Hobbyists and teachers of electronics want a small wheeled toy robot for the desk. It should drive, look about, notice a hand or wall ahead of its face, and learn a routine from its own keys without a phone or computer. Its look sells it: a white, tapered, faceted body close to the floor, a broad flat head that turns, and a round-topped mast behind.

It is used indoors on desks and smooth floors at 10 to 35 °C. It drives most of the time, and turns or looks about for a quarter of it. Owners lean on the head, knock the mast and force what turns. They change the cells with a tool, and no small fastener may come loose. EN 62115 applies.

The maker assembles electromechanical models, with a small machine shop and printers. It buys from the usual trade suppliers of sheet metal, castings, mouldings, rubber, turned parts, circuit boards, motors and bearings.

| Target | Value |
|---|---|
| Yearly volume | 1,500 |
| Factory cost | at most €80, tooling spread over five years |
| Size, head forward | at most 150 wide, 170 deep, 240 mm high |
| Mass with cells | at most 900 g |
| Supply | 6 V, 3.6 W with everything moving, common cells |
| Play per set of cells | 3 h |
| Speed, fresh cells | at least 80 mm/s |
| Turning round | within a 300 mm circle |
| Clearance under body | at least 12 mm |
| Head turn | at least 150° each way, 30°/s |
| Commands on keys | at least 8 |
| Press on any key without tipping | 5 N |
| Slope without tipping | 10° |
| Hand on head, 20 mm ahead of centre | 50 N down |
| Knock near mast top | 30 N sideways |
| Head forced against end of travel | 2 N m |
| Ground wheel forced by hand | 0.4 N m about axle, 0.5 N m about vertical |

---

**What hands do to a robot of 8 N**

I estimate 770 g, or 7.6 N. Driving it is easy; the hands set the strength. A 50 N lean is over six times its weight, and a 30 N knock near the mast's top puts a long lever on the neck. The keys sit at the front of the head, ahead of any wheel's contact, so a finger can tip the robot. The wheel layout has to answer that first.

**Three wheels, and which one drives**

Two driven wheels and a castor would need no steering. But two gear motors, each 31.5 mm long, take 63 mm of the 76 mm between the rear tyres, just where the cells should lie. Running straight would also depend on matching two motors. I choose one steered drive wheel in front and two idlers behind.

The drive wheel stands 38 mm ahead of the neck and the idlers 32 mm behind it, 87 mm apart. At 45° of steering, the robot turns about a point 70 mm to one side, and its far front corner sweeps a 312 mm circle. That is too wide. At 90° it turns about the middle of the idler axle, and the circle is about 241 mm even with the head turned. So steering gets ±90°.

**Cells low, keys in front**

Four AA cells give 6 V. Their 58 x 29.5 x 32 mm holder lies between the idlers, behind a door in the floor. In the head they would be easier to reach, but would raise the centre of mass. The main board lies over the cell bay.

Without added weight the robot comes to 720 g, or 7.1 N, and its centre of mass to an estimated 77 mm high and 18.4 mm inside the nearer tipping line. The outer key on that side lies 27.6 mm outside the line: 7.1 N x 18.4/27.6 gives 4.7 N before a wheel lifts, short of the 5 N asked. The key switches close at 1.6 N.

So a 50 g steel weight, a plate of 67 x 34 x 3 mm, is glued on the cell bay's roof, 35 mm inside the line. It adds 0.5 x 35/27.6, about 0.6 N, for 5.3 N. The centre of mass comes to 75.4 mm high and 19.5 mm inside, and the robot tips at atan(19.5/75.4), about 14.5°. The main board's bosses pass through the plate, so the board keeps it in place even if the glue lets go.

**One turning unit, used twice**

Steering and head both need a slow vertical axis with wires through its middle. A hobby servo usually turns about 180° in all, and the head needs 300°. A geared stepper is cheap and turns without end, but its shaft is solid. I set it 27 mm to one side and drive a hollow spindle through 18- and 36-tooth gears of module 1.

The stepper gives about 20 mN m at 12 rpm. Through 2:1 at 90 % that is 36 mN m at 36°/s. Scrubbing the drive tyre on the spot needs about 5 mN m, with 3.2 N on the wheel, friction of 0.8 and a contact 3 mm in radius. Bringing the head to speed takes less.

Each spindle is turned from aluminium 6061, with an 8.2 mm bore, in two 6802 bearings 14 mm apart between centres. The lean on the head makes 50 x 20 = 1,000 N mm, or 71 N at each bearing. The mast's knock gives 225 N at the upper one. Their static rating is about 1 kN.

The housing is glass-filled nylon, for stiffness round the bearings. The gear is acetal and the pinion PA6. A magnet and a Hall switch find home. One unit stands on a bridge over the drive wheel; the other hangs under the body's roof. One set of moulds serves both.

**A wheel carried by its bearing, not by its motor**

A small gear motor of 380:1 fits across the wheel. Hung on its 3 mm shaft, the wheel would load the gearbox with every lean. Instead, a one-legged fork has a sleeve round the motor, and a 6804 bearing on that sleeve lies in the tyre's plane. The shaft turns the hub and keeps it from tilting.

The lean puts 37 N on this wheel, about 40 N with the robot's weight. The fork's leg stands 11 mm to the side, so it bends under 440 N mm, about 10 MPa in its channel section. PA6-GF30 carries that easily: even damp, it breaks near 100 MPa.

The motor gives 0.25 N m, while the tyre slips at 3.2 N x 0.8 x 25 mm = 64 mN m. At 41 rpm a 50 mm wheel runs at 107 mm/s. The idlers are 44 mm across and run as plain acetal hubs on stainless pins.

**Stops for hands**

A blade under the head meets a pin on the body 42 mm from the axis, at ±175°. Two newton metres become 48 N there, which bends the pin at about 7 MPa. The blade's rib is weaker: at its root in the roof, 21 mm higher and 23 x 2.8 mm in section, it bends at about 34 MPa, and ABS yields near 40 MPa. It must get a cross rib. A finger on the fork meets lugs on the bridge about 21 mm out, so 0.5 N m gives 24 N.

**Moulds or printers**

The body shell holds over 100 cm³. At 15 cm³/h it prints in some 7 h, or over 10,000 printer hours a year. At an assumed €2 an hour that is €14 for one piece. Eighteen moulds at an assumed €5,000 each, over 7,500 robots, cost €12 for all the moulded pieces. So the cost aim settles it: shells and floor in white ABS, working pieces in nylon and acetal, tyres in natural rubber.

Moulding asks for draft, so the body's 2.5° taper serves the core as well as the look. Front and back panels are separate, which leaves the shell open to slides. The body's wall is 2 mm. The drive hub is turned, because it needs an accurate bearing seat and a thread. The small plate under the neck screws is cut by laser from 1.5 mm stainless sheet, and the steel weight from 3 mm.

**Bought parts and wires that turn**

I buy the motors, bearings, cell holder, rocker switch, key switches and two 40 kHz transducers for the obstacle sensor. With everything moving, the wheel draws 0.17 A, the steppers 0.2 A each and the electronics 0.03 A: 0.6 A, or 3.6 W. The steppers are off at rest.

Six wires run through the steering spindle and eight through the neck. Small plugs pass the bores, so the leads are bought finished. Ties and a slotted rib in the body hold them away from the gears, and they twist only between those points. No slip ring is needed, since both axes have stops.

**Building it, and opening it again**

The chassis is built upward: idlers, then the steel weight, then the bridge with fork and wheel, then the main board. The shell gets its head, deck and leads on the bench, is lowered over the chassis and screwed from below. Its four leads are plugged in through the back opening, which two screws close. Service goes the same way in reverse. A retaining washer keeps the door's screw in the door.

**Check against the brief**

- Size: met, at 130 x 147 x 218 mm.
- Mass: to be weighed. The estimate is 770 g, and a tally of the pieces, with bearings counted solid, comes to about 855 g. Both include the steel weight; a clutch on the drive wheel will add a little more.
- Supply: 6 V met; power to be measured, as the estimated 3.6 W has no margin. Above it, the steppers' current must come down.
- Three hours: to be tested. At the stated duty the mean is 0.2 + 0.4/4 = 0.3 A, or 0.9 Ah.
- Speed: met on fresh cells, about 107 mm/s without load, and still about 96 mm/s at the 64 mN m that makes the tyre slip.
- Turning circle: met, 241 mm.
- Clearance: met, 14.75 mm under the drive hub's cup and 15 mm under the skirt.
- Head: met, ±175° and 36°/s.
- Commands: met, nine keys.
- Key press: to be tested with the head forward, about 5.3 N at 770 g and 5.9 N at 855 g; missed with it turned, about 2.7 N at worst. The head is to return to the front when it waits for keys, but a press in mid-turn stays open: the buyer must say whether it counts, and if so the wheel layout must change.
- Slope: about 14.5° by estimate with the head forward; to be tested with it turned.
- Lean, knock, and head and steering forced by hand: to be tested. The sums above leave margin, except at the blade's rib, and leave out the steppers' gears, which a hand drives backwards.
- Wheel forced about its axle: missed. 0.4 N m at a held wheel exceeds the motor's 0.26 N m limit and goes through its small gearbox. Before release, a clutch must be added between motor shaft and drive hub, to slip first, above the tyre's 64 mN m and below 0.25 N m; how it fits in the hub and still keeps the wheel from tilting has to be worked out. The model still lacks this clutch.
- EN 62115: to be tested.
- Small fasteners: to be tested. The back panel's two screws have no locking patch or retaining washer yet, and must get one.
- Noticing a hand or wall, learning a routine, 10 to 35 °C: to be tested.
- Cost: not costed yet; to be worked out against €80 before release. Moulding, the shared turning unit and common steppers serve it.

I accept about 1° of gear backlash. The controller ends every move in one direction to take it up. Moulded bearing seats may come out about 0.2 mm off size, so their mould pins are left thick and ground down after the first shots. Nothing is sealed, which suits indoor use only.

design.py (build123d, millimetres) builds the pieces and their assembly, and ends with product, the parts list, where each made piece names the folder of its shop programs. Its other words: bodies: what moves as one, the first standing still; joins: how the copies of a body hold; joints: a tree, each at 0 in the pose drawn; holds_by: the pair that keeps a setting, or hand, or load; stops: copies that meet at the end of a range; couples: gears, screws, belts and cables; rolls: how it runs on the floor; cables: drawn only; order: each copy with the way it comes from, and how far; show: about six seconds of the product at work; along: threaded on before the wire is fixed; in_place: wound, tied or threaded where it sits; carries: the load of its use; yearly: how many are made in a year; spec: the ratings, loads, sizes and flows of such a product; turn: leaves its place by turning; drives: what moves each axis. Part 1 of 3:

FILE: design.py
import math

from build123d import *


# Draft, fits and fastenings in moulded pieces
DRAFT, LEAST_DRAFT, SHUT_OFF_DRAFT = 1, 0.6, 3  # the least is for tall walls and those that look upright
PLAY = 0.3  # on the diameter of a round slip fit, or on each side of a flat one
LEAD_IN = 0.4
PLASTIC_PRESS, METAL_PRESS = 0.08, 0.02  # on the diameter, in a moulded and in a bored seat
RING_SLIP = 0.02  # play of a shaft in an inner ring or a reamed hub
INSERT_D, INSERT_L = 4, 4  # M3 heat-set inserts, where the user undoes a screw
CLEAR_D = {1.6: 1.8, 2: 2.2, 2.5: 2.9, 3: 3.4}
SINK_D = 6.8  # for ISO 10642 M3
PILOT_D, PILOT_L, BOSS_D = 2.3, 7.6, 6.2  # for thread-forming screws of 3 mm
POST_CORE_D, POST_PILOT_L = 3.2, 9  # a tall boss is cored out behind its pilot hole
INSERT_BOSS_D = 8
RIB, ROOT_R = 1.4, 0.8  # ROOT_R rounds inside corners
MAGNET_D, MAGNET_H = 4, 2
GLUE_GAP = 0.3
WIRE_D, SUPPLY_D = 0.9, 1.3
TIE_W, TIE_T, TIE_SPAN = 2.5, 1, 6.6  # a cable tie holds six wires flat, between two slots

# Body
SKIRT_Z, WAIST_Z, TOP_Z = 15, 40, 130
BODY_HALF_X, BODY_HALF_Y = 61, 66  # the back mirrors the front
NOTCH_X, NOTCH_Y = 45.3, -49
BODY_PLAN = [(36.5, -BODY_HALF_Y), (45.5, -63.5), (BODY_HALF_X, -38)]
LEAN = 2.5
WALL = 2
CEILING_Z = TOP_Z - WALL
PANEL_W, PANEL_H, PANEL_MID = 57, 78, 44  # PANEL_MID: up the wall from the waist
PANEL_RECESS, PANEL_T = 1.2, 1.6
LEDGE_W, LEDGE_T, LEDGE_LAP = 2.5, 1.2, 1.5  # behind the front panel
HATCH_W, HATCH_H, HATCH_MID = 64, 72, 51  # the back panel, over the main board's sockets
HATCH_REBATE, HATCH_PAD_T, HATCH_EAR_T = 2, 2.8, 4.3  # the panel is thicker at its screws
HATCH_SCREWS = [(-22, HATCH_H / 2 - 5.5), (22, HATCH_H / 2 - 5.5)]
HATCH_TONGUE = (10, 2.5, 1.4)  # width, reach, thickness
SOUND_SLOT, SOUND_PITCH, SOUND_SLOTS = (20, 2), 5, 5
COMB_X, COMB_Y, COMB_Z, COMB_FOOT, COMB_WALL_Z = -26, 26, 76, 16, 100  # the rib whose slots hold the leads from above
WIRE_GRIP = 0.2  # a slot squeezes the insulation of its wires, which lie in single file
NECK_SLOT, SWITCH_SLOT, HALL_SLOT = (-30, WIRE_D, 7), (-34, SUPPLY_D, 4), (-38, WIRE_D, 4)  # x, wire, depth
TOWERS = [(side * x, y) for x, y in ((36, -54.5), (49, 2)) for side in (-1, 1)]  # the floor's towers meet posts from the roof
TOWER_Z = 91

# Wheels
WHEEL_R, DRIVE_R = 22, 25  # the drive wheel is larger, so that its hub takes the gearbox above the skirt's edge
TYRE_W, TYRE_H = 11, 6
TYRE_STRETCH, BEAD_W, BEAD_H = 0.8, 5, 1  # the tyre is stretched on, and its bead lies in a groove round the rim
TRACK = 87
STEER_Y, IDLER_Y = -38, 32  # the drive wheel runs just behind the front wall, to carry a press on the keys
WHEEL_BEARING = (20, 23.8, 32, 7)  # 6804, in the drive wheel: bore, inner ring, outside, width
IDLER_WALL, IDLER_BORE = 2, 5.2
STEER_RANGE, HEAD_RANGE = 90, 175

# Floor plate, cell bay and axles
FLOOR_T, RIM_T, RIM_H = 2.4, 1.6, 7
FLOOR_TOP = SKIRT_Z + FLOOR_T
WELL_D, WELL_WALL, WELL_FLOOR, WELL_SOCKET = 6.6, 1.6, 2.4, 1.2  # a screw's well, at its head
WHEEL_GAP, WHEEL_FLOAT, AXLE_FLOAT = 0.8, 0.25, 0.4
STEER_HOLE_R = DRIVE_R + 1
CHEEK_T, CHEEK_R, CHEEK_FOOT = 2.8, 6, 22
WELL_HALF = TYRE_W / 2 + WHEEL_GAP
AXLE_D, AXLE_HOLE, AXLE_HEAD_D, AXLE_HEAD_H = 4.95, 5.15, 7, 1.5
AXLE_CLIP = (3.2, 7, 0.6)  # DIN 6799: groove, outside, thickness
AXLE_GROOVE_Z = 2 * (WELL_HALF + CHEEK_T) + AXLE_FLOAT
AXLE_L = 20.4
CELL_D, CELL_L = 14.3, 50.3  # IEC LR6
PACK = (58, 29.5, 32)
CELL_PITCH = 15.2
BAY_Y, BAY_WALL = 37, 1.8
BAY_L, BAY_W, BAY_H = PACK[0] + 2 * PLAY, PACK[1] + 2 * PLAY, PACK[2] + PLAY
BAY_FRONT, BAY_BACK, BAY_CEILING = BAY_Y - BAY_W / 2, BAY_Y + BAY_W / 2, FLOOR_TOP + BAY_H
BAY_TOP = BAY_CEILING + BAY_WALL
LEAD_ROOM = (48, 11)  # ahead of the holder, between two ribs, for a finger and for the slack of its lead
THUMB_ROOM = (20, 8.5, 14)  # behind the holder
ROOM_FRONT = BAY_FRONT - LEAD_ROOM[1]
DOOR_SCREW_Y, DOOR_TAB_W, DOOR_PAD_T = 2.5, 11, 2.4
DOOR_WASHER, WASHER_RECESS = (3, 6, 0.5), (7, 1)  # bore as stretched on the screw, outside, thickness
TONGUE_X, TONGUE_W, TONGUE_L, TONGUE_T = 21, 9, 2.5, 1.2
TONGUE_Y = BAY_BACK + BAY_WALL + 0.5  # the edge of the ledges that the door's tongues lie on
PACK_LEAD_X, PACK_LEAD_Z, PLUG_WINDOW = 17, 46, (9, 7)

# Joint unit, the same for steering and head; z from the housing's base, the stepper on +x
SPINDLE_BEARING = (15, 17.9, 24, 5)  # 6802
HOUSING_D, HOUSING_H, HOUSING_BASE = 28.4, 18, 3
HOUSING_LAND_D = 21.5  # a 6802 asks for a shoulder of 22 at most
SEAT_GRIP = 3
PILOT = 1  # the lower bearing stands out by this and centres the unit
UNIT_SCREWS = [(-23, 0), (16, -19), (16, 19)]
MODULE, GEAR_TEETH, PINION_TEETH, BACKLASH = 1, 36, 18, 0.3
RATIO = GEAR_TEETH / PINION_TEETH
PINION_X = MODULE * (GEAR_TEETH + PINION_TEETH) / 2
TEETH_Z, GEAR_W, PINION_W = 21, 4.5, 4.8
GEAR_HUB_D, GEAR_WALL, GEAR_PAD_D, GEAR_PAD_H = 19, 2, 23, 0.5
GEAR_TOP = TEETH_Z + GEAR_W + GEAR_PAD_H
GATE_PAD_R, GATE_PAD_D = 14, 3  # the gear's gate lies clear of the wave washer
PINION_HUB_D, PINION_PRESS = 8.6, 0.2  # across the stepper's flats, which are sold up to 0.1 under size
STEPPER_D, STEPPER_H, STEPPER_OFFSET, STEPPER_COVER, STEPPER_COVER_W = 28, 19, 8, 17, 14.6  # 28BYJ-48
EAR_PITCH, EAR_T, STEPPER_FACE_Z = 35, 0.8, 19.3
STEPPER_SHAFT_D, STEPPER_FLATS, STEPPER_SHAFT_L, STEPPER_FLAT_L = 5, 3, 10, 6
STEPPER_X = PINION_X + STEPPER_OFFSET
EARS = [(STEPPER_X, side * EAR_PITCH / 2) for side in (-1, 1)]
CRADLE_H, CRADLE_WALL, CRADLE_PLAY = 12, 2.2, 0.2  # the cradle goes round the can, and so sets the gears' centre distance
HALL, HALL_R, HOME_MAGNET_R = (4, 3, 1.5), 14.6, 13  # TO-92S
HALL_Z = HOUSING_H

# Spindle; z from the face of its head
SPINDLE_HEAD_D, SPINDLE_HEAD_L, SPINDLE_L = 17.5, 8, 42
SPINDLE_BORE = 8.2  # passes a six-way JST SH plug, 7 x 2.8, and a two-way PH plug, 5.8 x 4.5
JOURNAL_D, GEAR_SEAT_D = SPINDLE_BEARING[0] - RING_SLIP, 14.95
SPINDLE_Z = -PILOT - SPINDLE_HEAD_L
JOURNAL_END = HOUSING_H - SPINDLE_Z
HEAD_FLAT, HEAD_FLAT_L, GEAR_FLAT, GEAR_FLAT_Z = 7.5, 6.5, 6.5, JOURNAL_END + 0.5
SOCKET_PLAY = 0.2
SPINDLE_CLIP = (12, 23, 1.3)  # DIN 6799
WAVE_WASHER = (15.8, 21.8, 0.9)  # bore, outside, fitted height; 1.6 free, so it presses gear and bearings with 24 N
SHIM = (15, 21, 0.5)  # DIN 988, which carries the waves across the clip's opening
GROOVE_PLAY, TURNED_CHAMFER = 0.05, 0.4
SHIM_Z = GEAR_TOP + WAVE_WASHER[2]
SPINDLE_GROOVE_Z = SHIM_Z + SHIM[2] - GROOVE_PLAY - SPINDLE_Z
SPINDLE_SCREWS = [(0, -6.5), (0, 6.5)]
SPINDLE_TAP, SPINDLE_TAP_DEPTH, SPINDLE_DRILL, SPINDLE_DRILL_DEPTH = 2.5, 5.8, 2.05, 6.6

# Steering bridge, fork and drive hub; x and y from the steering axis
STEER_TURN = 150  # the unit's stepper lies behind the wheel, on the left, against the keys' lever
CROWN_Z, CROWN_R, CROWN_SOCKET = 2 * DRIVE_R + 4.3, 11.2, 2.5
CABLE_SLOT, CABLE_FLOOR, CABLE_ROOM = 7.6, 1.1, 3.1  # the motor lead's small plug passes under the spindle
CROWN_SEAT = CROWN_Z + CABLE_FLOOR + CABLE_ROOM
CROWN_TOP = CROWN_SEAT + CROWN_SOCKET
BRIDGE_TOP, BRIDGE_T, BRIDGE_RIM_H = CROWN_SEAT - SPINDLE_Z, 2.6, 6.5
LEG_X, LEG_Y, LEG_Z, LEG_WEB_Z = 34, (-3, 13), SKIRT_Z + 5.2, 40
LEGS = [(side * LEG_X, y) for side in (-1, 1) for y in LEG_Y]
FLOOR_SCREWS = [(x, y, TOWER_Z) for x, y in TOWERS] + [(x, STEER_Y + y, LEG_Z) for x, y in LEGS]
BRIDGE_CORNER = 4
BRIDGE_PLAN = [(22, -18.5), (LEG_X + BRIDGE_CORNER, -7), (LEG_X + BRIDGE_CORNER, 18), (12, 31.5)]
BRIDGE_TIE = (23, 14)
FORK_BACK, FORK_LEG_X, FORK_LEG_W, FORK_WEB, FORK_FLANGE = -13.2, -6.2, 20, 2.4, 2
SLEEVE_D, SLEEVE_BORE, SHOULDER_D = WHEEL_BEARING[0] - 0.05, 16.2, 22.6
NOSE_D, POCKET_L, MOTOR_PLATE, DRIVER_HOLE = 17.9, 5.5, 1.4, 3
FINGER_W, FINGER_R, LUG, LUG_Z = 4, 22, (2, 5), CROWN_SEAT - 2  # the motor lead swings past under the lugs
MOTOR_W, MOTOR_H, GEARBOX_L, MOTOR_L, ENCODER_END, ENCODER_TOP = 12, 10, 9, 24, 31.5, 11  # N20 with encoder
MOTOR_SHAFT_D, MOTOR_FLAT, MOTOR_SHAFT_L, MOTOR_BOSS_D = 3, 1, 9, 4
MOTOR_SCREWS = [(-4.5, 0), (4.5, 0)]
MOTOR_X = 7.5  # its face; the gearbox lies inside the wheel, so that the motor's tail swings within the tyre's circle
CUP_D, CUP_BORE, CUP_FLOOR, HUB_END = 20.5, 18.75, 11, 18  # of the drive hub, from the wheel's middle
HUB_RELIEF_D, HUB_RELIEF_L = 29.5, 0.5  # the seat's shoulder bears on the outer ring only
HUB_SCREW_X, HUB_SCREW_L = 14, 8

# Head
HEAD_Z, HEAD_TOP = 133.5, 155
HEAD_WALL, HEAD_ROOF = 4, 2.5  # the rim is as thick as a moulded wall may be
HEAD_CEILING = HEAD_TOP - HEAD_ROOF
NOSE_W, NOSE_Y = 79, -79
NOSE_WALL, NOSE_SIDE = 5.8, 2.3
HEAD_PLAN = [(NOSE_W / 2, -62.5), (65, -40.5)]
FACE_W, FACE_H, FACE_Z, FACE_RECESS = 68, 16, 144, 3.5
EYE_D, EYE_PITCH, EYE_Z = 8.2, 26, 143.3
SONAR_D, SONAR_L, SONAR_Y = 9.9, 7.1, -73
SADDLE_W, SADDLE_L, SADDLE_Z, SADDLE_TOP = 13.6, 5.5, 141.5, 149.5
NECK_D, NECK_Z, NECK_HOLE = 21, 124, 23
NECK_BORE, NECK_FLOOR = 17.9, 2.5
HEAD_UNIT_Z = 121
NECK_SEAT = HEAD_UNIT_Z - SPINDLE_Z + NECK_FLOOR
NECK_PLATE_D, NECK_PLATE_T, NECK_PLATE_SLOT = 17.5, 1.5, (11, 6)
NECK_TIE_Y = 17
STOP_R, STOP_D, STOP_CORE_D, STOP_GAP, STOP_L = 42, 5, 2, 0.7, 8  # turn stop between body and head
STOP_BLADE = 2 * (STOP_R * math.sin(math.radians(180 - HEAD_RANGE)) - STOP_D / 2)
POST_Y = 48
POST_FOOT_D, DISC_D, DISC_H, HEIGHT = 16.5, 39, 15, 218  # with its draft, the post is 17 across half way up
POST_FOOT, POST_WALL, CAP_RIM = 1.2, 2, 1.1
POST_GATE_R, GATE_GROOVE = 5.5, (2.6, 0.5)  # a groove in the socket takes the stub of the post's gate: width, depth
POST_L = HEIGHT - HEAD_TOP + POST_FOOT

# Keypad; on the ramp, y runs up the slope from the foot
DECK_W, DECK_FRONT, DECK_WALL, DECK_SIDE = 74, -76.5, 1.5, 1.8
DECK_BACK = 32
RAMP_Y, RAMP_ANGLE, RAMP_L = -78.5, 20, 25
DECK_TOP = HEAD_TOP + RAMP_L * math.sin(math.radians(RAMP_ANGLE))
DECK_SEAT = DECK_TOP - 2.6  # under the heads of its screws
DECK_SCREWS = [(side * 31.5, y) for y in (-36, 16) for side in (-1, 1)]
KEY_W, KEY_L, KEY_PROUD = 10, 4.8, 2.4
KEY_MIDDLE, KEY_PITCH = (3, 14.6), (14.5, 6.6)
KEYS = [(KEY_MIDDLE[0] + i * KEY_PITCH[0], KEY_MIDDLE[1] + j * KEY_PITCH[1]) for j in (-1, 0, 1) for i in (-1, 0, 1)]
KEY_FLANGE_W, KEY_FLANGE_T, KEY_TRAVEL, KEY_PLAY = 13, 1.2, 0.2, 0.4
KEY_WALL, KEY_WEB = 1.2, 2.2  # the web between its two pockets presses the switch
KEY_FREE = 0.4  # over the flange, so that the deck never holds a switch down
TACT, TACT_H, PLUNGER_D = (4.2, 3.2, 1.8), 2.5, 2  # PTS810
SWITCH_Y, SWITCH_W, SWITCH_H, SWITCH_PITCH = -23, 19, 12.7, 7  # the rocker is pressed down, between the three wheels
SWITCH_RIB_X, SWITCH_RIB_L, SWITCH_LEAD_W = 12.5, 20, 9
LAMP_AT, LAMP_HOLE = (KEY_MIDDLE[0], 10), 3  # on the head board

# Boards, each about its own centre; connectors as (family, ways, x, y, turn)
BOARD_T, BOARD_CORNER = 1.6, 2
MAIN_BOARD, MAIN_BOARD_Y, MAIN_BOARD_Z = (80, 48), 29, 58
MAIN_HOLES, MAIN_HOLE_D = [(x, y) for y in (-10, 10) for x in (-26.5, 26.5)], 3.2
WEIGHT, WEIGHT_T, WEIGHT_HOLE_D = (67, 34), 3, 7  # under the main board, between its two rows of connector pins
SOCKET_ROW = 19.5  # the chassis's leads end in the front row, the shell's in the back row, just inside the back panel
MAIN_CONNECTORS = {
    "Battery connector-1": ("XH", 2, 32, -SOCKET_ROW, 0),
    "Switch connector-1": ("PH", 2, 3.5, SOCKET_ROW, 0),
    "Motor connector-1": ("SH", 6, 18, -SOCKET_ROW, 0),
    "Stepper connector-1": ("XH", 5, -29, -SOCKET_ROW, 0),
    "Stepper connector-2": ("XH", 5, 16.5, SOCKET_ROW, 0),
    "Hall connector-1": ("PH", 3, 5, -SOCKET_ROW, 0),
    "Hall connector-2": ("PH", 3, -21.5, SOCKET_ROW, 0),
    "Neck connector-1": ("PH", 6, -8.5, SOCKET_ROW, 0),
}
HEAD_BOARD, HEAD_BOARD_Y = (64, 24), 17
HEAD_BOARD_DROP = DECK_WALL + KEY_FREE + KEY_FLANGE_T + TACT_H
HEAD_HOLES = [(x, y) for y in (-8, 4) for x in (-28, 28)]  # their bosses stand clear of the keys' flanges
BOARD_BOSS, BOARD_PILOT = (4.2, 6.4), (1.55, 4.9)  # width and length; diameter and depth
HEAD_CONNECTOR_AT = (0, 8.5)
SONAR_CONNECTORS_AT = [(side * 18, 4) for side in (-1, 1)]
HEAD_WINDOW = (HEAD_BOARD[0] + 2, -73.4, -45)  # width, front, back
JST = {"XH": (2.5, 4.9, 5.75, 7, 9.8), "PH": (2, 3.9, 4.5, 6, 8), "SH": (1, 3, 2.9, 4.25, 6.3)}  # pitch, ends, depth, header, mated

UP = (Align.CENTER, Align.CENTER, Align.MIN)
DOWN = (Align.CENTER, Align.CENTER, Align.MAX)
CUT = Mode.SUBTRACT
FLIP = Rot(180, 0, 0)
ABOUT = Rot(0, 0, 180)  # a spindle's flats face away from the pinion

# Planes that several pieces share
FRONT_WALL = Plane(Pos(0, -BODY_HALF_Y, WAIST_Z) * Rot(90 - LEAN, 0, 0) * Pos(0, PANEL_MID, 0))
BACK_WALL = Plane(ABOUT * Pos(0, -BODY_HALF_Y, WAIST_Z) * Rot(90 - LEAN, 0, 0) * Pos(0, HATCH_MID, 0))
RAMP = Plane(Pos(0, RAMP_Y, HEAD_TOP) * Rot(RAMP_ANGLE, 0, 0))
FACE = Plane((0, NOSE_Y, FACE_Z), x_dir=(1, 0, 0), z_dir=(0, -1, 0))
STEER_UNIT = Plane(Pos(0, STEER_Y, BRIDGE_TOP) * Rot(0, 0, STEER_TURN))
HEAD_UNIT = Plane((0, 0, HEAD_UNIT_Z), x_dir=(0, 1, 0), z_dir=(0, 0, -1))
UNDER_CROWN = Plane(Pos(0, 0, CROWN_Z) * Rot(0, -LEAST_DRAFT, 0))
HEAD_BOARD_AT = RAMP.location * Pos(0, HEAD_BOARD_Y, -HEAD_BOARD_DROP - BOARD_T)
HEAD_BOARD_SCREWS_AT = [HEAD_BOARD_AT * Pos(x, y, BOARD_T) * FLIP for x, y in HEAD_HOLES]
CROWN_SCREWS = [tuple(Vector(x, y).rotate(Axis.Z, STEER_TURN))[:2] for x, y in SPINDLE_SCREWS]
HATCH_SCREWS_AT = [Pos(x, y, -0.15) * Rot(LEAN, 0, 0) for x, y in HATCH_SCREWS]  # they lie level
PANEL_SEAT = PANEL_RECESS + PANEL_T


def across(x, y=0, z=0):
    """A plane whose normal runs across the robot, along +x."""
    return Plane((x, y, z), x_dir=(0, 1, 0), z_dir=(1, 0, 0))


def level(z):
    return Plane.XY.offset(z)


def run(height, angle=DRAFT):
    """How far a drafted face leans over a height."""
    return height * math.tan(math.radians(angle))


def rectangle(x0, x1, y0, y1):
    with BuildSketch() as outline:
        with Locations(((x0 + x1) / 2, (y0 + y1) / 2)):
            Rectangle(abs(x1 - x0), abs(y1 - y0))
    return outline.sketch


def centred(width, length):
    return rectangle(-width / 2, width / 2, -length / 2, length / 2)


def plan(corners, inset=0):
    """An outline that is symmetric both ways, from the corners of its front right quarter."""
    right = [*corners, *[(x, -y) for x, y in corners[::-1]]]
    with BuildSketch() as outline:
        Polygon(*right, *[(-x, -y) for x, y in right], align=None)
        if inset:
            offset(amount=-inset, kind=Kind.INTERSECTION)
    return outline.sketch


def flatted(d, flat):
    """A circle with a flat on its +x side."""
    with BuildSketch() as outline:
        Circle(d / 2)
        with Locations((flat, 0)):
            Rectangle(d, d, align=(Align.MIN, Align.CENTER), mode=CUT)
    return outline.sketch


def section(*points):
    """A half section of (radius, z) corners, to revolve about z."""
    with BuildSketch(Plane.XZ) as outline:
        Polygon(*points, align=None)
    return outline.sketch


def drafted(outline, z0, z1, angle=DRAFT):
    """The outline at z0, drawn up or down to z1; its sides lean in by angle on the way, or out if that is negative."""
    with BuildPart() as prism:
        extrude(level(z0) * outline, z1 - z0, dir=(0, 0, 1))
        draft([face for face in prism.faces() if abs(face.normal_at().Z) < 0.5], Plane((0, 0, z0), z_dir=(0, 0, z1 - z0)), angle)
    return prism.part


def peg(d, z0, z1, angle=DRAFT):
    """A round boss or core, d across at its tip z1, that grows toward its root z0."""
    with BuildPart() as cone:
        revolve(section((0, z0), (d / 2 + run(abs(z1 - z0), angle), z0), (d / 2, z1), (0, z1)), Axis.Z)
    return cone.part


def bore(d, depth, lead=LEAD_IN):
    """The room of a bore that runs down from z = 0, with its lead-in."""
    with BuildPart() as room:
        revolve(section((0, 0), (0, -depth), (d / 2, -depth), (d / 2, -lead), (d / 2 + lead, 0)), Axis.Z)
    return room.part


def countersink(depth):
    return bore(CLEAR_D[3], depth, (SINK_D - CLEAR_D[3]) / 2)


def insert_hole(depth):
    return bore(INSERT_D, depth, 0.2)


def pilot_hole(depth=PILOT_L):
    """The room of a cored pilot hole that runs down from z = 0, with its lead-in."""
    r, lean = PILOT_D / 2, run(depth / 2, LEAST_DRAFT)
    with BuildPart() as room:
        revolve(section((0, 0), (0, -depth), (r - lean, -depth), (r + lean, -LEAD_IN), (r + LEAD_IN, 0)), Axis.Z)
    return room.part


def post_core(tip, root):
    """The room behind the pilot hole of a tall boss that hangs from root down to tip."""
    return peg(POST_CORE_D, root, tip + POST_PILOT_L, LEAST_DRAFT)


def tie_slots():
    """Two slots for a cable tie round a lead that runs along y."""
    with BuildSketch() as slots:
        with GridLocations(TIE_SPAN + TIE_T + 0.6, 0, 2, 1):
            Rectangle(TIE_T + 0.6, TIE_W + 0.6)
    return slots.sketch


def involute(teeth, turn=0):
    """Spur teeth at 20 degrees; the first one points along +x, turned by turn."""
    pitch_r, pressure = MODULE * teeth / 2, math.radians(20)
    base_r, root_r, tip_r = pitch_r * math.cos(pressure), pitch_r - 1.25 * MODULE, pitch_r + MODULE
    at_base = (math.pi * MODULE - BACKLASH) / (4 * pitch_r) + math.tan(pressure) - pressure
    radii = [base_r + (tip_r - base_r) * (k / 4) ** 1.5 for k in range(5)]
    flank = [(r, at_base - math.tan(math.acos(base_r / r)) + math.acos(base_r / r)) for r in radii]
    step = 2 * math.pi / teeth
    with BuildSketch() as outline:
        with BuildLine():
            for k in range(teeth):
                def point(r, angle):
                    return Vector(r, 0).rotate(Axis.Z, turn + math.degrees(k * step + angle))
                Line(point(root_r, -at_base), point(base_r, -at_base))
                Spline([point(r, -a) for r, a in flank])
                ThreePointArc(point(tip_r, -flank[-1][1]), point(tip_r, 0), point(*flank[-1]))
                Spline([point(r, a) for r, a in flank[::-1]])
                Line(point(base_r, at_base), point(root_r, at_base))
                ThreePointArc(point(root_r, at_base), point(root_r, step / 2), point(root_r, step - at_base))
        make_face()
    return outline.sketch


def hull(inset, top):
    """The body's form up to top, a skirt under a taper, set in by inset."""
    with BuildPart() as form:
        add(drafted(plan(BODY_PLAN, inset), WAIST_Z, SKIRT_Z, -LEAST_DRAFT))
        add(drafted(plan(BODY_PLAN, inset), WAIST_Z, top, LEAN))
    return form.part


def notches(wall=0):
    """The room of the skirt's two corner notches, grown by wall."""
    with BuildPart() as room:
        corner = rectangle(NOTCH_X - wall, 2 * BODY_HALF_X, -2 * BODY_HALF_Y, NOTCH_Y + wall)
        add(drafted(corner, WAIST_Z + wall, SKIRT_Z, -LEAST_DRAFT))
        mirror(about=Plane.YZ)
    return room.part


def recess(wall, outline, depth):
    """An outline on the front or back wall, sunk in level, the way that the mould's slide runs."""
    with BuildPart() as room:
        extrude(wall * outline, depth / math.cos(math.radians(LEAN)), dir=(0, -wall.z_dir.Y, 0))
    return room.part


def panel_recess():
    """The front panel's seat and the opening within its ledge."""
    with BuildPart() as room:
        add(recess(FRONT_WALL, centred(PANEL_W, PANEL_H), PANEL_SEAT))
        add(recess(FRONT_WALL, Pos(0, LEDGE_W / 2) * centred(PANEL_W - 2 * LEDGE_W, PANEL_H - LEDGE_W), PANEL_SEAT + LEDGE_T))
    return room.part


def hatch():
    """The back panel's opening, rebated along both sides, and the holes of its two inserts."""
    with BuildPart() as room:
        add(recess(BACK_WALL, centred(HATCH_W, HATCH_H), WALL / 2))
        add(recess(BACK_WALL, centred(HATCH_W - 2 * HATCH_REBATE, HATCH_H), HATCH_PAD_T))
        with Locations(*[BACK_WALL * at * Pos(0, 0, -HATCH_PAD_T) for at in HATCH_SCREWS_AT]):
            add(insert_hole(HATCH_EAR_T + 0.1))
            Cylinder(INSERT_D / 2 + 0.2, WALL / 2, align=UP)
    return room.part


def neck_hole():
    return peg(NECK_HOLE, TOP_Z, HEAD_UNIT_Z + PILOT + 0.1, LEAST_DRAFT)


def make_body_shell():
    with BuildPart() as room:
        add(hull(WALL, CEILING_Z))
        fillet(room.edges().group_by(Axis.Z)[-1], WALL / 2)
    with BuildPart() as inside:
        # Ledge of the front panel, whose two sides run up to the roof
        with BuildSketch(FRONT_WALL.offset(-WALL / 2)):
            with Locations((0, -PANEL_H / 2 - LEDGE_LAP)):
                Rectangle(PANEL_W + 2 * LEDGE_LAP, TOP_Z, align=(Align.CENTER, Align.MIN))
                Rectangle(PANEL_W - 2 * LEDGE_W, TOP_Z, align=(Align.CENTER, Align.MIN), mode=CUT)
                Rectangle(PANEL_W, LEDGE_LAP + 2 * LEDGE_W, align=(Align.CENTER, Align.MIN))
        extrude(amount=WALL / 2 - PANEL_SEAT - LEDGE_T)
        # Two ears that hang from the roof, for the back panel's screws
        for x, y in HATCH_SCREWS:
            with BuildSketch(BACK_WALL.offset(-WALL)):
                with Locations((x, y - INSERT_BOSS_D / 2)):
                    Trapezoid(INSERT_BOSS_D, 2 * INSERT_BOSS_D, 90 + DRAFT, align=(Align.CENTER, Align.MIN))
            extrude(amount=WALL - HATCH_PAD_T - HATCH_EAR_T)
        # Rib from roof and left wall, with a slot without draft for each lead from above to be pressed into
        with BuildPart(mode=Mode.PRIVATE) as comb:
            add(drafted(rectangle(-BODY_HALF_X, COMB_X, COMB_Y - RIB / 2, COMB_Y + RIB / 2), COMB_Z, TOP_Z, -LEAST_DRAFT))
            with BuildSketch(Plane.XZ):
                Polygon((COMB_X - COMB_FOOT, COMB_Z), (-BODY_HALF_X, COMB_WALL_Z), (-BODY_HALF_X, COMB_Z), align=None)
            extrude(amount=BODY_HALF_Y, both=True, mode=CUT)
            with BuildSketch(Plane.XZ):
                for x, wire, depth in (NECK_SLOT, SWITCH_SLOT, HALL_SLOT):
                    with Locations((x, COMB_Z)):
                        Rectangle(wire - WIRE_GRIP, depth, align=(Align.CENTER, Align.MIN))
                        Trapezoid(wire - WIRE_GRIP + 2 * LEAD_IN, LEAD_IN, 45, align=(Align.CENTER, Align.MIN))
            extrude(amount=BODY_HALF_Y, both=True, mode=CUT)
        add(comb.part)
        add(hull(WALL / 2, TOP_Z - WALL / 2), mode=Mode.INTERSECT)
    with BuildPart() as shell:
        add(hull(0, TOP_Z))
        add(room.part, mode=CUT)
        add(notches(), mode=CUT)
        add(inside.part)
        add(panel_recess(), mode=CUT)
        add(hatch(), mode=CUT)
        # Posts that the floor's towers are screwed to
        with Locations(*TOWERS):
            add(peg(BOSS_D, CEILING_Z, TOWER_Z, LEAST_DRAFT))
            add(post_core(TOWER_Z, TOP_Z), mode=CUT)
        with Locations(*[Pos(x, y, TOWER_Z) * FLIP for x, y in TOWERS]):
            add(pilot_hole(POST_PILOT_L), mode=CUT)
        # Seat of the head's joint unit, with ribs out to its screws
        seat_h = CEILING_Z - HEAD_UNIT_Z
        with Locations(HEAD_UNIT):
            add(peg(HOUSING_D, -seat_h, 0))
        for x, y in UNIT_SCREWS:
            with Locations(HEAD_UNIT * Rot(0, 0, math.degrees(math.atan2(y, x)))):
                add(drafted(rectangle(0, math.hypot(x, y), -RIB / 2, RIB / 2), -1, -seat_h, -DRAFT))
            with Locations(HEAD_UNIT * Pos(x, y, 0)):
                add(peg(BOSS_D, -seat_h, 0))
                add(pilot_hole(), mode=CUT)
        with Locations(HEAD_UNIT):
            add(bore(SPINDLE_BEARING[2] + PLAY, PILOT + 0.1), mode=CUT)
        add(neck_hole(), mode=CUT)
        # Pin that stops the head
        with Locations((STOP_R, 0)):
            add(peg(STOP_D, TOP_Z, HEAD_Z - STOP_GAP, LEAST_DRAFT))
            add(peg(STOP_CORE_D, HEAD_Z - STOP_GAP, TOP_Z - 0.5), mode=CUT)
    return shell.part


def make_front_panel():
    """Its outer face lies on z = 0; it fits either way up."""
    with BuildPart() as panel:
        Box(PANEL_W - 2 * PLAY, PANEL_H - 2 * PLAY, PANEL_T, align=DOWN)
    return panel.part


def make_back_panel():
    """Its outer face lies on z = 0. Two tongues hook behind the sill, and the slots let the beeper be heard."""
    width, reach, thickness = HATCH_TONGUE
    with BuildPart() as panel:
        Box(HATCH_W - 2 * PLAY, HATCH_H - 2 * PLAY, WALL / 2, align=DOWN)
        Box(HATCH_W - 2 * (HATCH_REBATE + PLAY), HATCH_H - 2 * PLAY, WALL, align=DOWN)
        with Locations(*HATCH_SCREWS):
            Cylinder(INSERT_BOSS_D / 2, HATCH_PAD_T, align=DOWN)
        with BuildSketch():
            with GridLocations(SOUND_PITCH, 0, SOUND_SLOTS, 1):
                SlotOverall(*SOUND_SLOT, rotation=90)
        extrude(amount=-WALL, mode=CUT)
        with Locations(*[(x, PLAY - HATCH_H / 2, -WALL) for x, _ in HATCH_SCREWS]):
            Box(width, RIB, PLAY + thickness, align=(Align.CENTER, Align.MIN, Align.MAX))
        with Locations(*[(x, PLAY - HATCH_H / 2, -WALL - PLAY) for x, _ in HATCH_SCREWS]):
            Box(width, PLAY + reach, thickness, align=(Align.CENTER, Align.MAX, Align.MAX))
        with Locations(*HATCH_SCREWS_AT):
            add(countersink(HATCH_PAD_T), mode=CUT)
            Cylinder(SINK_D / 2, 1, align=UP, mode=CUT)
    return panel.part


def bay(wall=0):
    """The room of the cell bay with its two finger rooms, grown by wall."""
    with BuildPart() as room:
        add(drafted(rectangle(-BAY_L / 2 - wall, BAY_L / 2 + wall, ROOM_FRONT - wall, BAY_BACK + wall), BAY_CEILING + wall, SKIRT_Z, -LEAST_DRAFT))
        width, reach, height = THUMB_ROOM
        add(drafted(rectangle(-width / 2 - wall, width / 2 + wall, BAY_Y, BAY_BACK + reach + wall), FLOOR_TOP + height + wall, SKIRT_Z, -DRAFT))
    return room.part


def door_outline(gap):
    """The battery door, with its screw tab and the roots of its tongues, grown by gap."""
    edge = gap + 0.1
    with BuildSketch() as outline:
        add(rectangle(-BAY_L / 2 - edge, BAY_L / 2 + edge, ROOM_FRONT - edge, BAY_BACK + edge))
        add(rectangle(-THUMB_ROOM[0] / 2 - edge, THUMB_ROOM[0] / 2 + edge, BAY_Y, BAY_BACK + THUMB_ROOM[1] + edge))
        with Locations((-TONGUE_X, 0), (TONGUE_X, 0)):
            add(rectangle(-TONGUE_W / 2 - gap, TONGUE_W / 2 + gap, BAY_Y, TONGUE_Y + gap - PLAY))
        with Locations((0, DOOR_SCREW_Y + DOOR_TAB_W / 2)):
            SlotCenterToCenter(DOOR_TAB_W, DOOR_TAB_W + 2 * gap, rotation=90)
    return outline.sketch


def screw_well(top):
    """The room for a screw that comes from below and bears under top."""
    return peg(WELL_D, SKIRT_Z, top - WELL_FLOOR, LEAST_DRAFT)


def plug_window():
    """The notch in the bay's upper front edge that the cell holder's plug passes."""
    width, height = PLUG_WINDOW
    outline = rectangle(PACK_LEAD_X - width / 2, PACK_LEAD_X + width / 2, ROOM_FRONT - 2 * BAY_WALL, ROOM_FRONT + 0.5)
    return drafted(outline, PACK_LEAD_Z - height / 2, BAY_TOP, -SHUT_OFF_DRAFT)


def make_floor_plate():
    """The chassis. It closes the skirt's two notches from behind."""
    inset, cheek = WALL + PLAY, WELL_HALF + CHEEK_T
    with BuildPart() as floor:
        # Plate with a turned-up rim that centres the skirt
        add(hull(inset, TOP_Z))
        split(bisect_by=level(SKIRT_Z + RIM_H), keep=Keep.BOTTOM)
        add(drafted(plan(BODY_PLAN, inset + RIM_T), FLOOR_TOP, WAIST_Z, -DRAFT), mode=CUT)
        fillet(floor.faces().filter_by(Plane.XY).sort_by(Axis.Z)[1].edges(), ROOT_R)
        add(notches(RIM_T) & hull(inset, TOP_Z))
        add(notches(), mode=CUT)
        # Opening for the steered wheel, which runs out at the front edge
        with Locations((0, STEER_Y)):
            add(peg(2 * STEER_HOLE_R, WAIST_Z, SKIRT_Z), mode=CUT)
            add(drafted(rectangle(-STEER_HOLE_R / 2, STEER_HOLE_R / 2, -BODY_HALF_Y, 0), SKIRT_Z, WAIST_Z, -DRAFT), mode=CUT)
        # Cell bay; the door's screw boss stands on a pad before it, with a recess for the retaining washer
        add(bay(BAY_WALL))
        with BuildSketch(level(FLOOR_TOP)):
            with Locations((0, DOOR_SCREW_Y + DOOR_TAB_W / 2)):
                SlotCenterToCenter(DOOR_TAB_W, DOOR_TAB_W + 2 * (PLAY + BAY_WALL), rotation=90)
        extrude(amount=DOOR_PAD_T)
        insert_z = FLOOR_TOP + WASHER_RECESS[1]
        with Locations((0, DOOR_SCREW_Y)):
            add(peg(INSERT_BOSS_D, FLOOR_TOP, insert_z + INSERT_L + 1))
        add(bay(), mode=CUT)
        extrude(level(SKIRT_Z) * door_outline(PLAY), FLOOR_T, mode=CUT)
        with Locations((0, DOOR_SCREW_Y, FLOOR_TOP)):
            Cylinder(WASHER_RECESS[0] / 2, WASHER_RECESS[1], align=UP, mode=CUT)
        with Locations(Pos(0, DOOR_SCREW_Y, insert_z) * FLIP):
            add(insert_hole(INSERT_L + 1), mode=CUT)
        with Locations(*[(side * TONGUE_X, TONGUE_Y, FLOOR_TOP) for side in (-1, 1)]):
            Box(TONGUE_W + 2 * PLAY, TONGUE_L + PLAY, TONGUE_T + 0.1, align=(Align.CENTER, Align.MIN, Align.MAX), mode=CUT)
        # Two ribs keep the holder out of the front finger room
        for side in (-1, 1):
            rib = rectangle(side * LEAD_ROOM[0] / 2, side * (BAY_L + BAY_WALL) / 2, BAY_FRONT - RIM_T, BAY_FRONT)
            add(drafted(rib, BAY_CEILING, FLOOR_TOP + 1, LEAST_DRAFT))
        add(plug_window(), mode=CUT)
        # Bosses of the main board
        with Locations(*[(x, MAIN_BOARD_Y + y) for x, y in MAIN_HOLES]):
            add(peg(BOSS_D, BAY_TOP, MAIN_BOARD_Z))
        with Locations(*[(x, MAIN_BOARD_Y + y, MAIN_BOARD_Z) for x, y in MAIN_HOLES]):
            add(pilot_hole(7), mode=CUT)
        # Wheel wells: a slot between two cheeks, and a gap in the rim for the axle pin to pass
        with BuildSketch() as well:
            SlotOverall(2 * (WHEEL_R + WHEEL_GAP), 2 * WELL_HALF, rotation=90)
        with BuildPart(mode=Mode.PRIVATE) as cheeks:
            with BuildSketch(across(0, 0, FLOOR_TOP)):
                Trapezoid(CHEEK_FOOT, WHEEL_R - FLOOR_TOP + CHEEK_R, 55, align=(Align.CENTER, Align.MIN))
            extrude(amount=2 * cheek, both=True)
            add(drafted(centred(2 * cheek, 2 * CHEEK_FOOT), FLOOR_TOP, WAIST_Z, LEAST_DRAFT), mode=Mode.INTERSECT)
        for side in (-1, 1):
            with Locations((side * TRACK / 2, IDLER_Y)):
                add(cheeks.part)
                add(drafted(well.sketch, SKIRT_Z, WAIST_Z, -LEAST_DRAFT), mode=CUT)
                add(drafted(rectangle(side * (cheek + 1), side * 2 * cheek, -AXLE_HEAD_D / 2 - 1, AXLE_HEAD_D / 2 + 1), FLOOR_TOP, WAIST_Z, -DRAFT), mode=CUT)
            with Locations(across(side * TRACK / 2, IDLER_Y, WHEEL_R)):
                Cylinder(AXLE_HOLE / 2, 2 * cheek, mode=CUT)
        # Towers for the shell's posts and short ones for the bridge's legs, each with a socket on top and a screw well inside
        for x, y, top in FLOOR_SCREWS:
            with Locations((x, y)):
                add(peg(WELL_D + 2 * WELL_WALL, FLOOR_TOP, top + WELL_SOCKET, LEAST_DRAFT))
                add(screw_well(top), mode=CUT)
            with Locations((x, y, top + WELL_SOCKET)):
                add(bore(BOSS_D + PLAY, WELL_SOCKET, 0.6), mode=CUT)
                Cylinder(CLEAR_D[3] / 2, WELL_SOCKET + WELL_FLOOR, align=DOWN, mode=CUT)
    return floor.part


def make_steel_weight():
    """Lies on the cell bay's roof, against the keys' lever; the main board's bosses pass through it."""
    with BuildPart() as weight:
        with BuildSketch():
            RectangleRounded(*WEIGHT, BOARD_CORNER)
            with Locations(*MAIN_HOLES):
                Circle(WEIGHT_HOLE_D / 2, mode=CUT)
        extrude(amount=WEIGHT_T)
    return weight.part


def make_battery_door():
    """Two tongues hook in at the back; one captive screw holds the front, and lifts it as it is undone."""
    with BuildPart() as door:
        extrude(level(SKIRT_Z) * door_outline(0), FLOOR_T)
        with Locations(*[(side * TONGUE_X, TONGUE_Y, FLOOR_TOP) for side in (-1, 1)]):
            Box(TONGUE_W, 2 * TONGUE_L, TONGUE_T, align=DOWN)
        with Locations(Pos(0, DOOR_SCREW_Y, SKIRT_Z) * FLIP):
            add(countersink(FLOOR_T), mode=CUT)
    return door.part


def bridge_outline(inset=0):
    with BuildSketch() as outline:
        Polygon(*BRIDGE_PLAN, *[(-x, y) for x, y in BRIDGE_PLAN[::-1]], align=None)
        fillet(outline.vertices(), BRIDGE_CORNER)
        if inset:
            offset(amount=-inset)
    return outline.sketch


def make_steering_bridge():
    """Carries the steering unit over the drive wheel, on four hollow legs."""
    underside, rim_z = BRIDGE_TOP - BRIDGE_T, BRIDGE_TOP - BRIDGE_RIM_H
    screws = [Rot(0, 0, STEER_TURN) * Pos(x, y, BRIDGE_TOP) for x, y in UNIT_SCREWS]
    with BuildPart() as bridge:
        add(drafted(bridge_outline(), BRIDGE_TOP, rim_z))
        add(drafted(bridge_outline(RIM_T), underside, rim_z, -DRAFT), mode=CUT)
        fillet(bridge.faces().filter_by(Plane.XY).sort_by(Axis.Z)[1].edges(), ROOT_R)
        with Locations(*LEGS):
            add(peg(BOSS_D, underside, LEG_Z, LEAST_DRAFT))
        with Locations((-LEG_X, 0), (LEG_X, 0)):
            add(drafted(rectangle(-RIB / 2, RIB / 2, *LEG_Y), LEG_WEB_Z, underside, -LEAST_DRAFT))
        with Locations(*LEGS):
            add(post_core(LEG_Z, BRIDGE_TOP), mode=CUT)
        with Locations(*[Pos(x, y, LEG_Z) * FLIP for x, y in LEGS]):
            add(pilot_hole(POST_PILOT_L), mode=CUT)
        # Lugs that stop the fork's finger at full lock
        for side in (-1, 1):
            add(drafted(rectangle(side * (FINGER_R - LUG[0]), side * FINGER_R, FINGER_W / 2, FINGER_W / 2 + LUG[1]), LUG_Z, underside, -DRAFT))
        with Locations(*screws):
            add(peg(BOSS_D, -BRIDGE_T, -PILOT_L))
            add(pilot_hole(), mode=CUT)
        extrude(Pos(*BRIDGE_TIE, BRIDGE_TOP) * tie_slots(), -BRIDGE_T, mode=CUT)
        with Locations((0, 0, BRIDGE_TOP)):
            add(bore(SPINDLE_BEARING[2] + PLAY, BRIDGE_T), mode=CUT)
    return bridge.part


def bearing_seat(depth):
    """The room for a 6802, down from z = 0: straight where it grips, behind a long lead-in."""
    r = (SPINDLE_BEARING[2] - PLASTIC_PRESS) / 2
    with BuildPart() as room:
        revolve(section((0, 0), (0, -depth), (r, -depth), (r, SEAT_GRIP - depth), (r + 0.05, -LEAD_IN), (r + LEAD_IN, 0)), Axis.Z)
    return room.part


def lower_seat():
    return FLIP * bearing_seat(SPINDLE_BEARING[3] - PILOT)


def ear_cores():
    """The rooms under the pilot holes of the stepper's two posts."""
    with BuildPart() as rooms:
        with Locations(*EARS):
            add(peg(POST_CORE_D - 0.3, 0, STEPPER_FACE_Z - EAR_T - PILOT_L, LEAST_DRAFT))
    return rooms.part


def make_joint_housing():
    """Two bearing seats, the stepper's cradle and the Hall switch's pad."""
    post_top, can_d = STEPPER_FACE_Z - EAR_T, STEPPER_D + CRADLE_PLAY
    with BuildPart() as housing:
        with BuildSketch():
            Polygon(*UNIT_SCREWS[:2], *[(STEPPER_X, y) for _, y in UNIT_SCREWS[1:]], UNIT_SCREWS[2], align=None)
            offset(amount=BOSS_D / 2 + 0.5)
            Circle(HOUSING_D / 2 + 1)
        extrude(amount=HOUSING_BASE)
        add(peg(HOUSING_D, 0, HOUSING_H))
        # Cradle, open for the stepper's lead cover and tied to the bearing tube by a web
        add(drafted(rectangle(0, STEPPER_X, -CRADLE_WALL / 2, CRADLE_WALL / 2), CRADLE_H - 1, 0, -DRAFT))
        with Locations((STEPPER_X, 0)):
            add(peg(can_d + 2 * CRADLE_WALL, 0, CRADLE_H, LEAST_DRAFT))
            add(peg(can_d, CRADLE_H, 0, LEAST_DRAFT), mode=CUT)
            add(drafted(rectangle(0, STEPPER_D, -STEPPER_COVER_W / 2 - PLAY, STEPPER_COVER_W / 2 + PLAY), 0, CRADLE_H, -DRAFT), mode=CUT)
        with Locations((STEPPER_X, 0, CRADLE_H)):
            Cone(can_d / 2, can_d / 2 + LEAD_IN, LEAD_IN, align=DOWN, mode=CUT)
        with Locations(*EARS):
            add(peg(BOSS_D, 0, post_top, LEAST_DRAFT))
        with Locations(*[(x, y, post_top) for x, y in EARS]):
            add(pilot_hole(), mode=CUT)
        add(ear_cores(), mode=CUT)
        with Locations(*UNIT_SCREWS):
            Hole(CLEAR_D[3] / 2)
        # The Hall switch is glued on a rib, between two lugs
        add(drafted(rectangle(-RIB, RIB, -HALL_R - HALL[1] / 2, 0), HOUSING_H, 0, -LEAST_DRAFT))
        with Locations((0, 0.8 - HOUSING_D / 2, HOUSING_H)):
            with GridLocations(HALL[0] + GLUE_GAP + 1, 0, 2, 1):
                Box(1, 1, 1, align=(Align.CENTER, Align.MIN, Align.MIN))
        # Both outer rings bear on the flat ends of the land between their seats
        add(peg(HOUSING_LAND_D, HOUSING_H, 0), mode=CUT)
        with Locations((0, 0, HOUSING_H)):
            add(bearing_seat(SPINDLE_BEARING[3]), mode=CUT)
        add(lower_seat(), mode=CUT)
    return housing.part


def make_spindle():
    """Hollow for the cable; one flat clocks the fork or neck, the other the gear."""
    c, groove_end = TURNED_CHAMFER, SPINDLE_GROOVE_Z + SPINDLE_CLIP[2] + GROOVE_PLAY
    head, journal, seat, groove, hole = (d / 2 for d in (SPINDLE_HEAD_D, JOURNAL_D, GEAR_SEAT_D, SPINDLE_CLIP[0], SPINDLE_BORE))
    with BuildPart() as spindle:
        revolve(section((hole + c, 0), (head - c, 0), (head, c), (head, SPINDLE_HEAD_L), (journal, SPINDLE_HEAD_L),
                        (journal, JOURNAL_END), (seat, JOURNAL_END + c), (seat, SPINDLE_GROOVE_Z), (groove, SPINDLE_GROOVE_Z),
                        (groove, groove_end), (seat, groove_end), (seat, SPINDLE_L - c), (seat - c, SPINDLE_L),
                        (hole + c, SPINDLE_L), (hole, SPINDLE_L - c), (hole, c)), Axis.Z)
        with Locations((HEAD_FLAT, 0, 0)):
            Box(head, SPINDLE_HEAD_D, HEAD_FLAT_L, align=(Align.MIN, Align.CENTER, Align.MIN), mode=CUT)
        with Locations((GEAR_FLAT, 0, GEAR_FLAT_Z)):
            Box(head, SPINDLE_HEAD_D, SPINDLE_L, align=(Align.MIN, Align.CENTER, Align.MIN), mode=CUT)
        with Locations(*SPINDLE_SCREWS):
            Cylinder(SPINDLE_TAP / 2, SPINDLE_TAP_DEPTH, align=UP, mode=CUT)
            Cylinder(SPINDLE_DRILL / 2, SPINDLE_DRILL_DEPTH, align=UP, mode=CUT)
    return spindle.part


def spindle_socket(depth):
    """The room for a spindle's head, down from z = 0 with its flat on +x, and its lead-in."""
    with BuildPart() as room:
        add(drafted(flatted(SPINDLE_HEAD_D + SOCKET_PLAY, HEAD_FLAT + SOCKET_PLAY / 2), -depth, 0, -LEAST_DRAFT))
        chamfer_r = (SPINDLE_HEAD_D + SOCKET_PLAY) / 2
        Cone(chamfer_r - 0.1, chamfer_r + 0.3, LEAD_IN, align=DOWN)
    return room.part


def make_gear():
    """Its hub, on z = 0, bears on the bearing's inner ring only; its D-bore is pressed on the spindle."""
    rise, height = TEETH_Z - HOUSING_H, GEAR_TOP - HOUSING_H
    web, rim_r = rise + GEAR_W - GEAR_WALL, MODULE * (GEAR_TEETH / 2 - 1.25) - GEAR_WALL
    with BuildPart() as gear:
        extrude(level(rise) * involute(GEAR_TEETH, 180 / GEAR_TEETH), GEAR_W)
        add(peg(2 * rim_r, rise, web), mode=CUT)
        revolve(section((0, 0), (SPINDLE_BEARING[1] / 2, 0), (GEAR_HUB_D / 2, 1), (GEAR_HUB_D / 2 + run(web - 1), web), (0, web)), Axis.Z)
        with Locations((0, 0, height)):
            Cylinder(GEAR_PAD_D / 2, GEAR_PAD_H, align=DOWN)
        with Locations((0, GATE_PAD_R, height)):
            Cylinder(GATE_PAD_D / 2, GEAR_PAD_H, align=DOWN)
        with Locations((0, -HOME_MAGNET_R)):
            add(peg(MAGNET_D + 3.4, web, rise))
        with Locations(Pos(0, -HOME_MAGNET_R, rise) * FLIP):
            add(bore(MAGNET_D - PLASTIC_PRESS, MAGNET_H, 0.2), mode=CUT)
        with Locations(FLIP):
            add(bore(GEAR_SEAT_D - PLASTIC_PRESS, height, 0.3), mode=CUT)
        with Locations((PLASTIC_PRESS / 2 - GEAR_FLAT, 0, height)):
            Box(RIB, GEAR_SEAT_D / 2 + 0.5, height - 1, align=(Align.MAX, Align.CENTER, Align.MAX))
    return gear.part


def make_pinion():
    """It is pressed on the stepper's two flats, as far as their step."""
    height = STEPPER_FACE_Z + STEPPER_SHAFT_L - TEETH_Z
    step_z, rim_r = height - STEPPER_FLAT_L, MODULE * (PINION_TEETH / 2 - 1.25) - GEAR_WALL
    with BuildPart() as pinion:
        extrude(involute(PINION_TEETH), PINION_W)
        add(peg(2 * rim_r, 0, step_z), mode=CUT)
        add(peg(PINION_HUB_D, PINION_W, height))
        with BuildSketch():
            Circle((STEPPER_SHAFT_D - PLASTIC_PRESS) / 2)
            Rectangle(PINION_HUB_D, STEPPER_FLATS - PINION_PRESS, mode=Mode.INTERSECT)
        extrude(amount=height, mode=CUT)
        chamfer(pinion.edges(Select.LAST).group_by(Axis.Z)[0], LEAD_IN)
    return pinion.part


def motor_room():
    """The room in the fork's sleeve, about its axis z: a round bore that ends in a pocket for an N20 gearbox."""
    with BuildPart() as room:
        add(peg(SLEEVE_BORE, FORK_BACK, MOTOR_X - POCKET_L, LEAST_DRAFT))
        add(drafted(centred(MOTOR_W + SOCKET_PLAY, MOTOR_H + SOCKET_PLAY), MOTOR_X, MOTOR_X - POCKET_L, -LEAST_DRAFT))
    return room.part

def driver_holes():
    """The rooms through the fork's sleeve, under the crown's two screws."""
    with BuildPart() as rooms:
        with Locations(*CROWN_SCREWS):
            add(peg(DRIVER_HOLE, 0, DRIVE_R + SHOULDER_D / 2, LEAST_DRAFT))
    return rooms.part


def make_fork():
    """Crown, stop finger, and a channel-shaped leg whose sleeve holds the gear motor and carries the wheel's bearing."""
    axle, unit = across(0, 0, DRIVE_R), Rot(0, 0, STEER_TURN)
    half, ring_x, leg_l = FORK_LEG_W / 2, WHEEL_BEARING[3] / 2, CROWN_Z + 1 - DRIVE_R
    with BuildPart() as crown:
        with BuildSketch() as outline:
            Circle(CROWN_R)
            add(rectangle(FORK_BACK - 0.5, 0, -half - 0.5, half + 0.5))
            add(rectangle(-FINGER_W / 2, FINGER_W / 2, -FINGER_R, 0))
        add(drafted(outline.sketch, CROWN_Z - 0.5, CROWN_SEAT))
        split(bisect_by=UNDER_CROWN)
        add(peg(2 * CROWN_R - 0.6, CROWN_SEAT, CROWN_TOP))
    with BuildPart() as leg:
        add(drafted(rectangle(-half, half, 0, leg_l), FORK_BACK, FORK_LEG_X))
        add(drafted(rectangle(FORK_FLANGE - half, half - FORK_FLANGE, 0, 2 * leg_l), FORK_BACK + FORK_WEB, 0, -DRAFT), mode=CUT)
        # The bearing's shoulder is flat below, to stay above the skirt's edge
        add(drafted(Rot(0, 0, -90) * flatted(SHOULDER_D, half), -ring_x, FORK_BACK, -LEAST_DRAFT))
        revolve(section((0, -ring_x), (SLEEVE_D / 2, -ring_x), (SLEEVE_D / 2 - run(2 * ring_x, LEAST_DRAFT), ring_x - LEAD_IN),
                        (SLEEVE_D / 2 - LEAD_IN, ring_x), (0, ring_x)), Axis.Z)
        add(peg(NOSE_D, ring_x, MOTOR_X + MOTOR_PLATE, LEAST_DRAFT))
        add(motor_room(), mode=CUT)
        with BuildSketch(level(MOTOR_X)):
            Circle((MOTOR_BOSS_D + SOCKET_PLAY) / 2)
            with Locations(*MOTOR_SCREWS):
                Circle(CLEAR_D[1.6] / 2)
        extrude(amount=MOTOR_PLATE, mode=CUT)
    with BuildPart() as fork:
        add(crown.part)
        add(axle * leg.part)
        # Socket and screw holes of the spindle; the driver reaches the screws through the empty sleeve
        with Locations(unit * ABOUT * Pos(0, 0, CROWN_TOP)):
            add(spindle_socket(CROWN_SOCKET), mode=CUT)
        with Locations(*[(x, y, CROWN_Z - 1) for x, y in CROWN_SCREWS]):
            Cylinder(CLEAR_D[2.5] / 2, CROWN_SEAT - CROWN_Z + 1, align=UP, mode=CUT)
        add(driver_holes(), mode=CUT)
        # Channel whose floor keeps the motor lead off the tyre
        with BuildSketch() as channel:
            with Locations(unit * Pos(CROWN_R, 0)):
                SlotCenterToCenter(2 * CROWN_R, CABLE_SLOT)
        add(drafted(channel.sketch, CROWN_Z + CABLE_FLOOR, CROWN_TOP, -DRAFT), mode=CUT)
    return fork.part


def make_drive_hub():
    """Its ball bearing, in the tyre's plane, carries the weight; the cup over the gearbox takes the torque by a set screw."""
    c, half, ring_z = TURNED_CHAMFER, TYRE_W / 2, WHEEL_BEARING[3] / 2
    rim, cup, seat, shaft = DRIVE_R - TYRE_H, CUP_D / 2, (WHEEL_BEARING[2] - METAL_PRESS) / 2, (MOTOR_SHAFT_D + RING_SLIP) / 2
    with BuildPart() as hub:
        revolve(section((shaft, HUB_END), (cup - c, HUB_END), (cup, HUB_END - c), (cup, half), (rim - c, half), (rim, half - c),
                        (rim, BEAD_W / 2), (rim - BEAD_H, BEAD_W / 2), (rim - BEAD_H, -BEAD_W / 2), (rim, -BEAD_W / 2),
                        (rim, c - half), (rim - c, -half), (seat + c, -half), (seat, c - half), (seat, ring_z),
                        (HUB_RELIEF_D / 2, ring_z), (HUB_RELIEF_D / 2, ring_z + HUB_RELIEF_L), (CUP_BORE / 2, ring_z + HUB_RELIEF_L),
                        (CUP_BORE / 2, CUP_FLOOR), (shaft + c, CUP_FLOOR), (shaft, CUP_FLOOR + c)), Axis.Z)
        with Locations(Pos(0, 0, HUB_SCREW_X) * Rot(0, 90, 0)):
            Cylinder(3 / 2, CUP_D / 2, align=UP, mode=CUT)
    return hub.part


def make_idler_hub():
    """Rim, web and a boss that runs on the axle pin."""
    half, boss_z, web = TYRE_W / 2, WELL_HALF - WHEEL_FLOAT, IDLER_WALL / 2
    rim, hole = WHEEL_R - TYRE_H, IDLER_BORE / 2
    boss, inner = hole + IDLER_WALL, rim - IDLER_WALL - BEAD_H / 2
    with BuildPart() as hub:
        revolve(section((hole, 0), (rim - BEAD_H, 0), (rim - BEAD_H, BEAD_W / 2), (rim, BEAD_W / 2), (rim, half - LEAD_IN), (rim - LEAD_IN, half),
                        (inner + run(half), half), (inner, web), (boss + run(boss_z), web), (boss, boss_z),
                        (hole + LEAD_IN, boss_z), (hole, boss_z - LEAD_IN)), Axis.Z)
        fillet(hub.edges().filter_by(GeomType.CIRCLE).filter_by_position(Axis.Z, web - 0.1, web + 0.1), ROOT_R)
        mirror(about=Plane.XY)
    return hub.part


def tyre(wheel_r):
    """A round tread; the bead in its bore lies in the rim's groove."""
    half, bore_r = TYRE_W / 2, wheel_r - TYRE_H - TYRE_STRETCH / 2
    with BuildPart() as ring:
        with BuildSketch(Plane.XZ):
            with BuildLine():
                Polyline((wheel_r - half, half), (bore_r, half), (bore_r, -half), (wheel_r - half, -half))
                ThreePointArc((wheel_r - half, -half), (wheel_r, 0), (wheel_r - half, half))
            make_face()
            with Locations((bore_r, 0)):
                Rectangle(2 * BEAD_H, BEAD_W)
        revolve(axis=Axis.Z)
    return ring.part


def make_idler_tyre():
    return tyre(WHEEL_R)


def make_drive_tyre():
    return tyre(DRIVE_R)


def make_axle_pin():
    """The underside of its head lies on z = 0."""
    c, groove_end = TURNED_CHAMFER, AXLE_GROOVE_Z + AXLE_CLIP[2] + GROOVE_PLAY
    head, shank, groove = AXLE_HEAD_D / 2, AXLE_D / 2, AXLE_CLIP[0] / 2
    with BuildPart() as pin:
        revolve(section((0, -AXLE_HEAD_H), (head, -AXLE_HEAD_H), (head, 0), (shank, 0), (shank, AXLE_GROOVE_Z),
                        (groove, AXLE_GROOVE_Z), (groove, groove_end), (shank, groove_end), (shank, AXLE_L - c),
                        (shank - c, AXLE_L), (0, AXLE_L)), Axis.Z)
    return pin.part


def head_room():
    """The hollow under the head's roof; in the nose it reaches forward on both sides of the sensor panel."""
    with BuildSketch() as nose:
        add(rectangle(NOSE_SIDE - NOSE_W / 2, NOSE_W / 2 - NOSE_SIDE, NOSE_Y + NOSE_SIDE, 0))
        add(rectangle(-FACE_W / 2 - RIB, FACE_W / 2 + RIB, NOSE_Y, NOSE_Y + NOSE_WALL), mode=CUT)
    with BuildPart() as room:
        add(drafted(plan(HEAD_PLAN, HEAD_WALL), HEAD_Z, HEAD_CEILING, LEAST_DRAFT))
        fillet(room.edges().group_by(Axis.Z)[-1], HEAD_ROOF / 2)
        add(drafted(nose.sketch, HEAD_Z, HEAD_CEILING, LEAST_DRAFT))
    return room.part


def board_window():
    """The opening in the head's roof that the head board dips into, down to the sonars' saddles."""
    width, front, back = HEAD_WINDOW
    return drafted(rectangle(-width / 2, width / 2, front, back), SADDLE_TOP, HEAD_TOP, -SHUT_OFF_DRAFT)


def face_recess():
    """The sensor panel's recess with its two openings, on the nose's face."""
    with BuildPart() as room:
        add(drafted(centred(FACE_W, FACE_H), 0, -FACE_RECESS))
        with Locations(*[(side * EYE_PITCH / 2, EYE_Z - FACE_Z) for side in (-1, 1)]):
            Cylinder(EYE_D / 2, SONAR_Y - NOSE_Y, align=DOWN)
    return room.part


def neck_bore():
    return peg(NECK_BORE, HEAD_TOP, NECK_SEAT, LEAST_DRAFT)
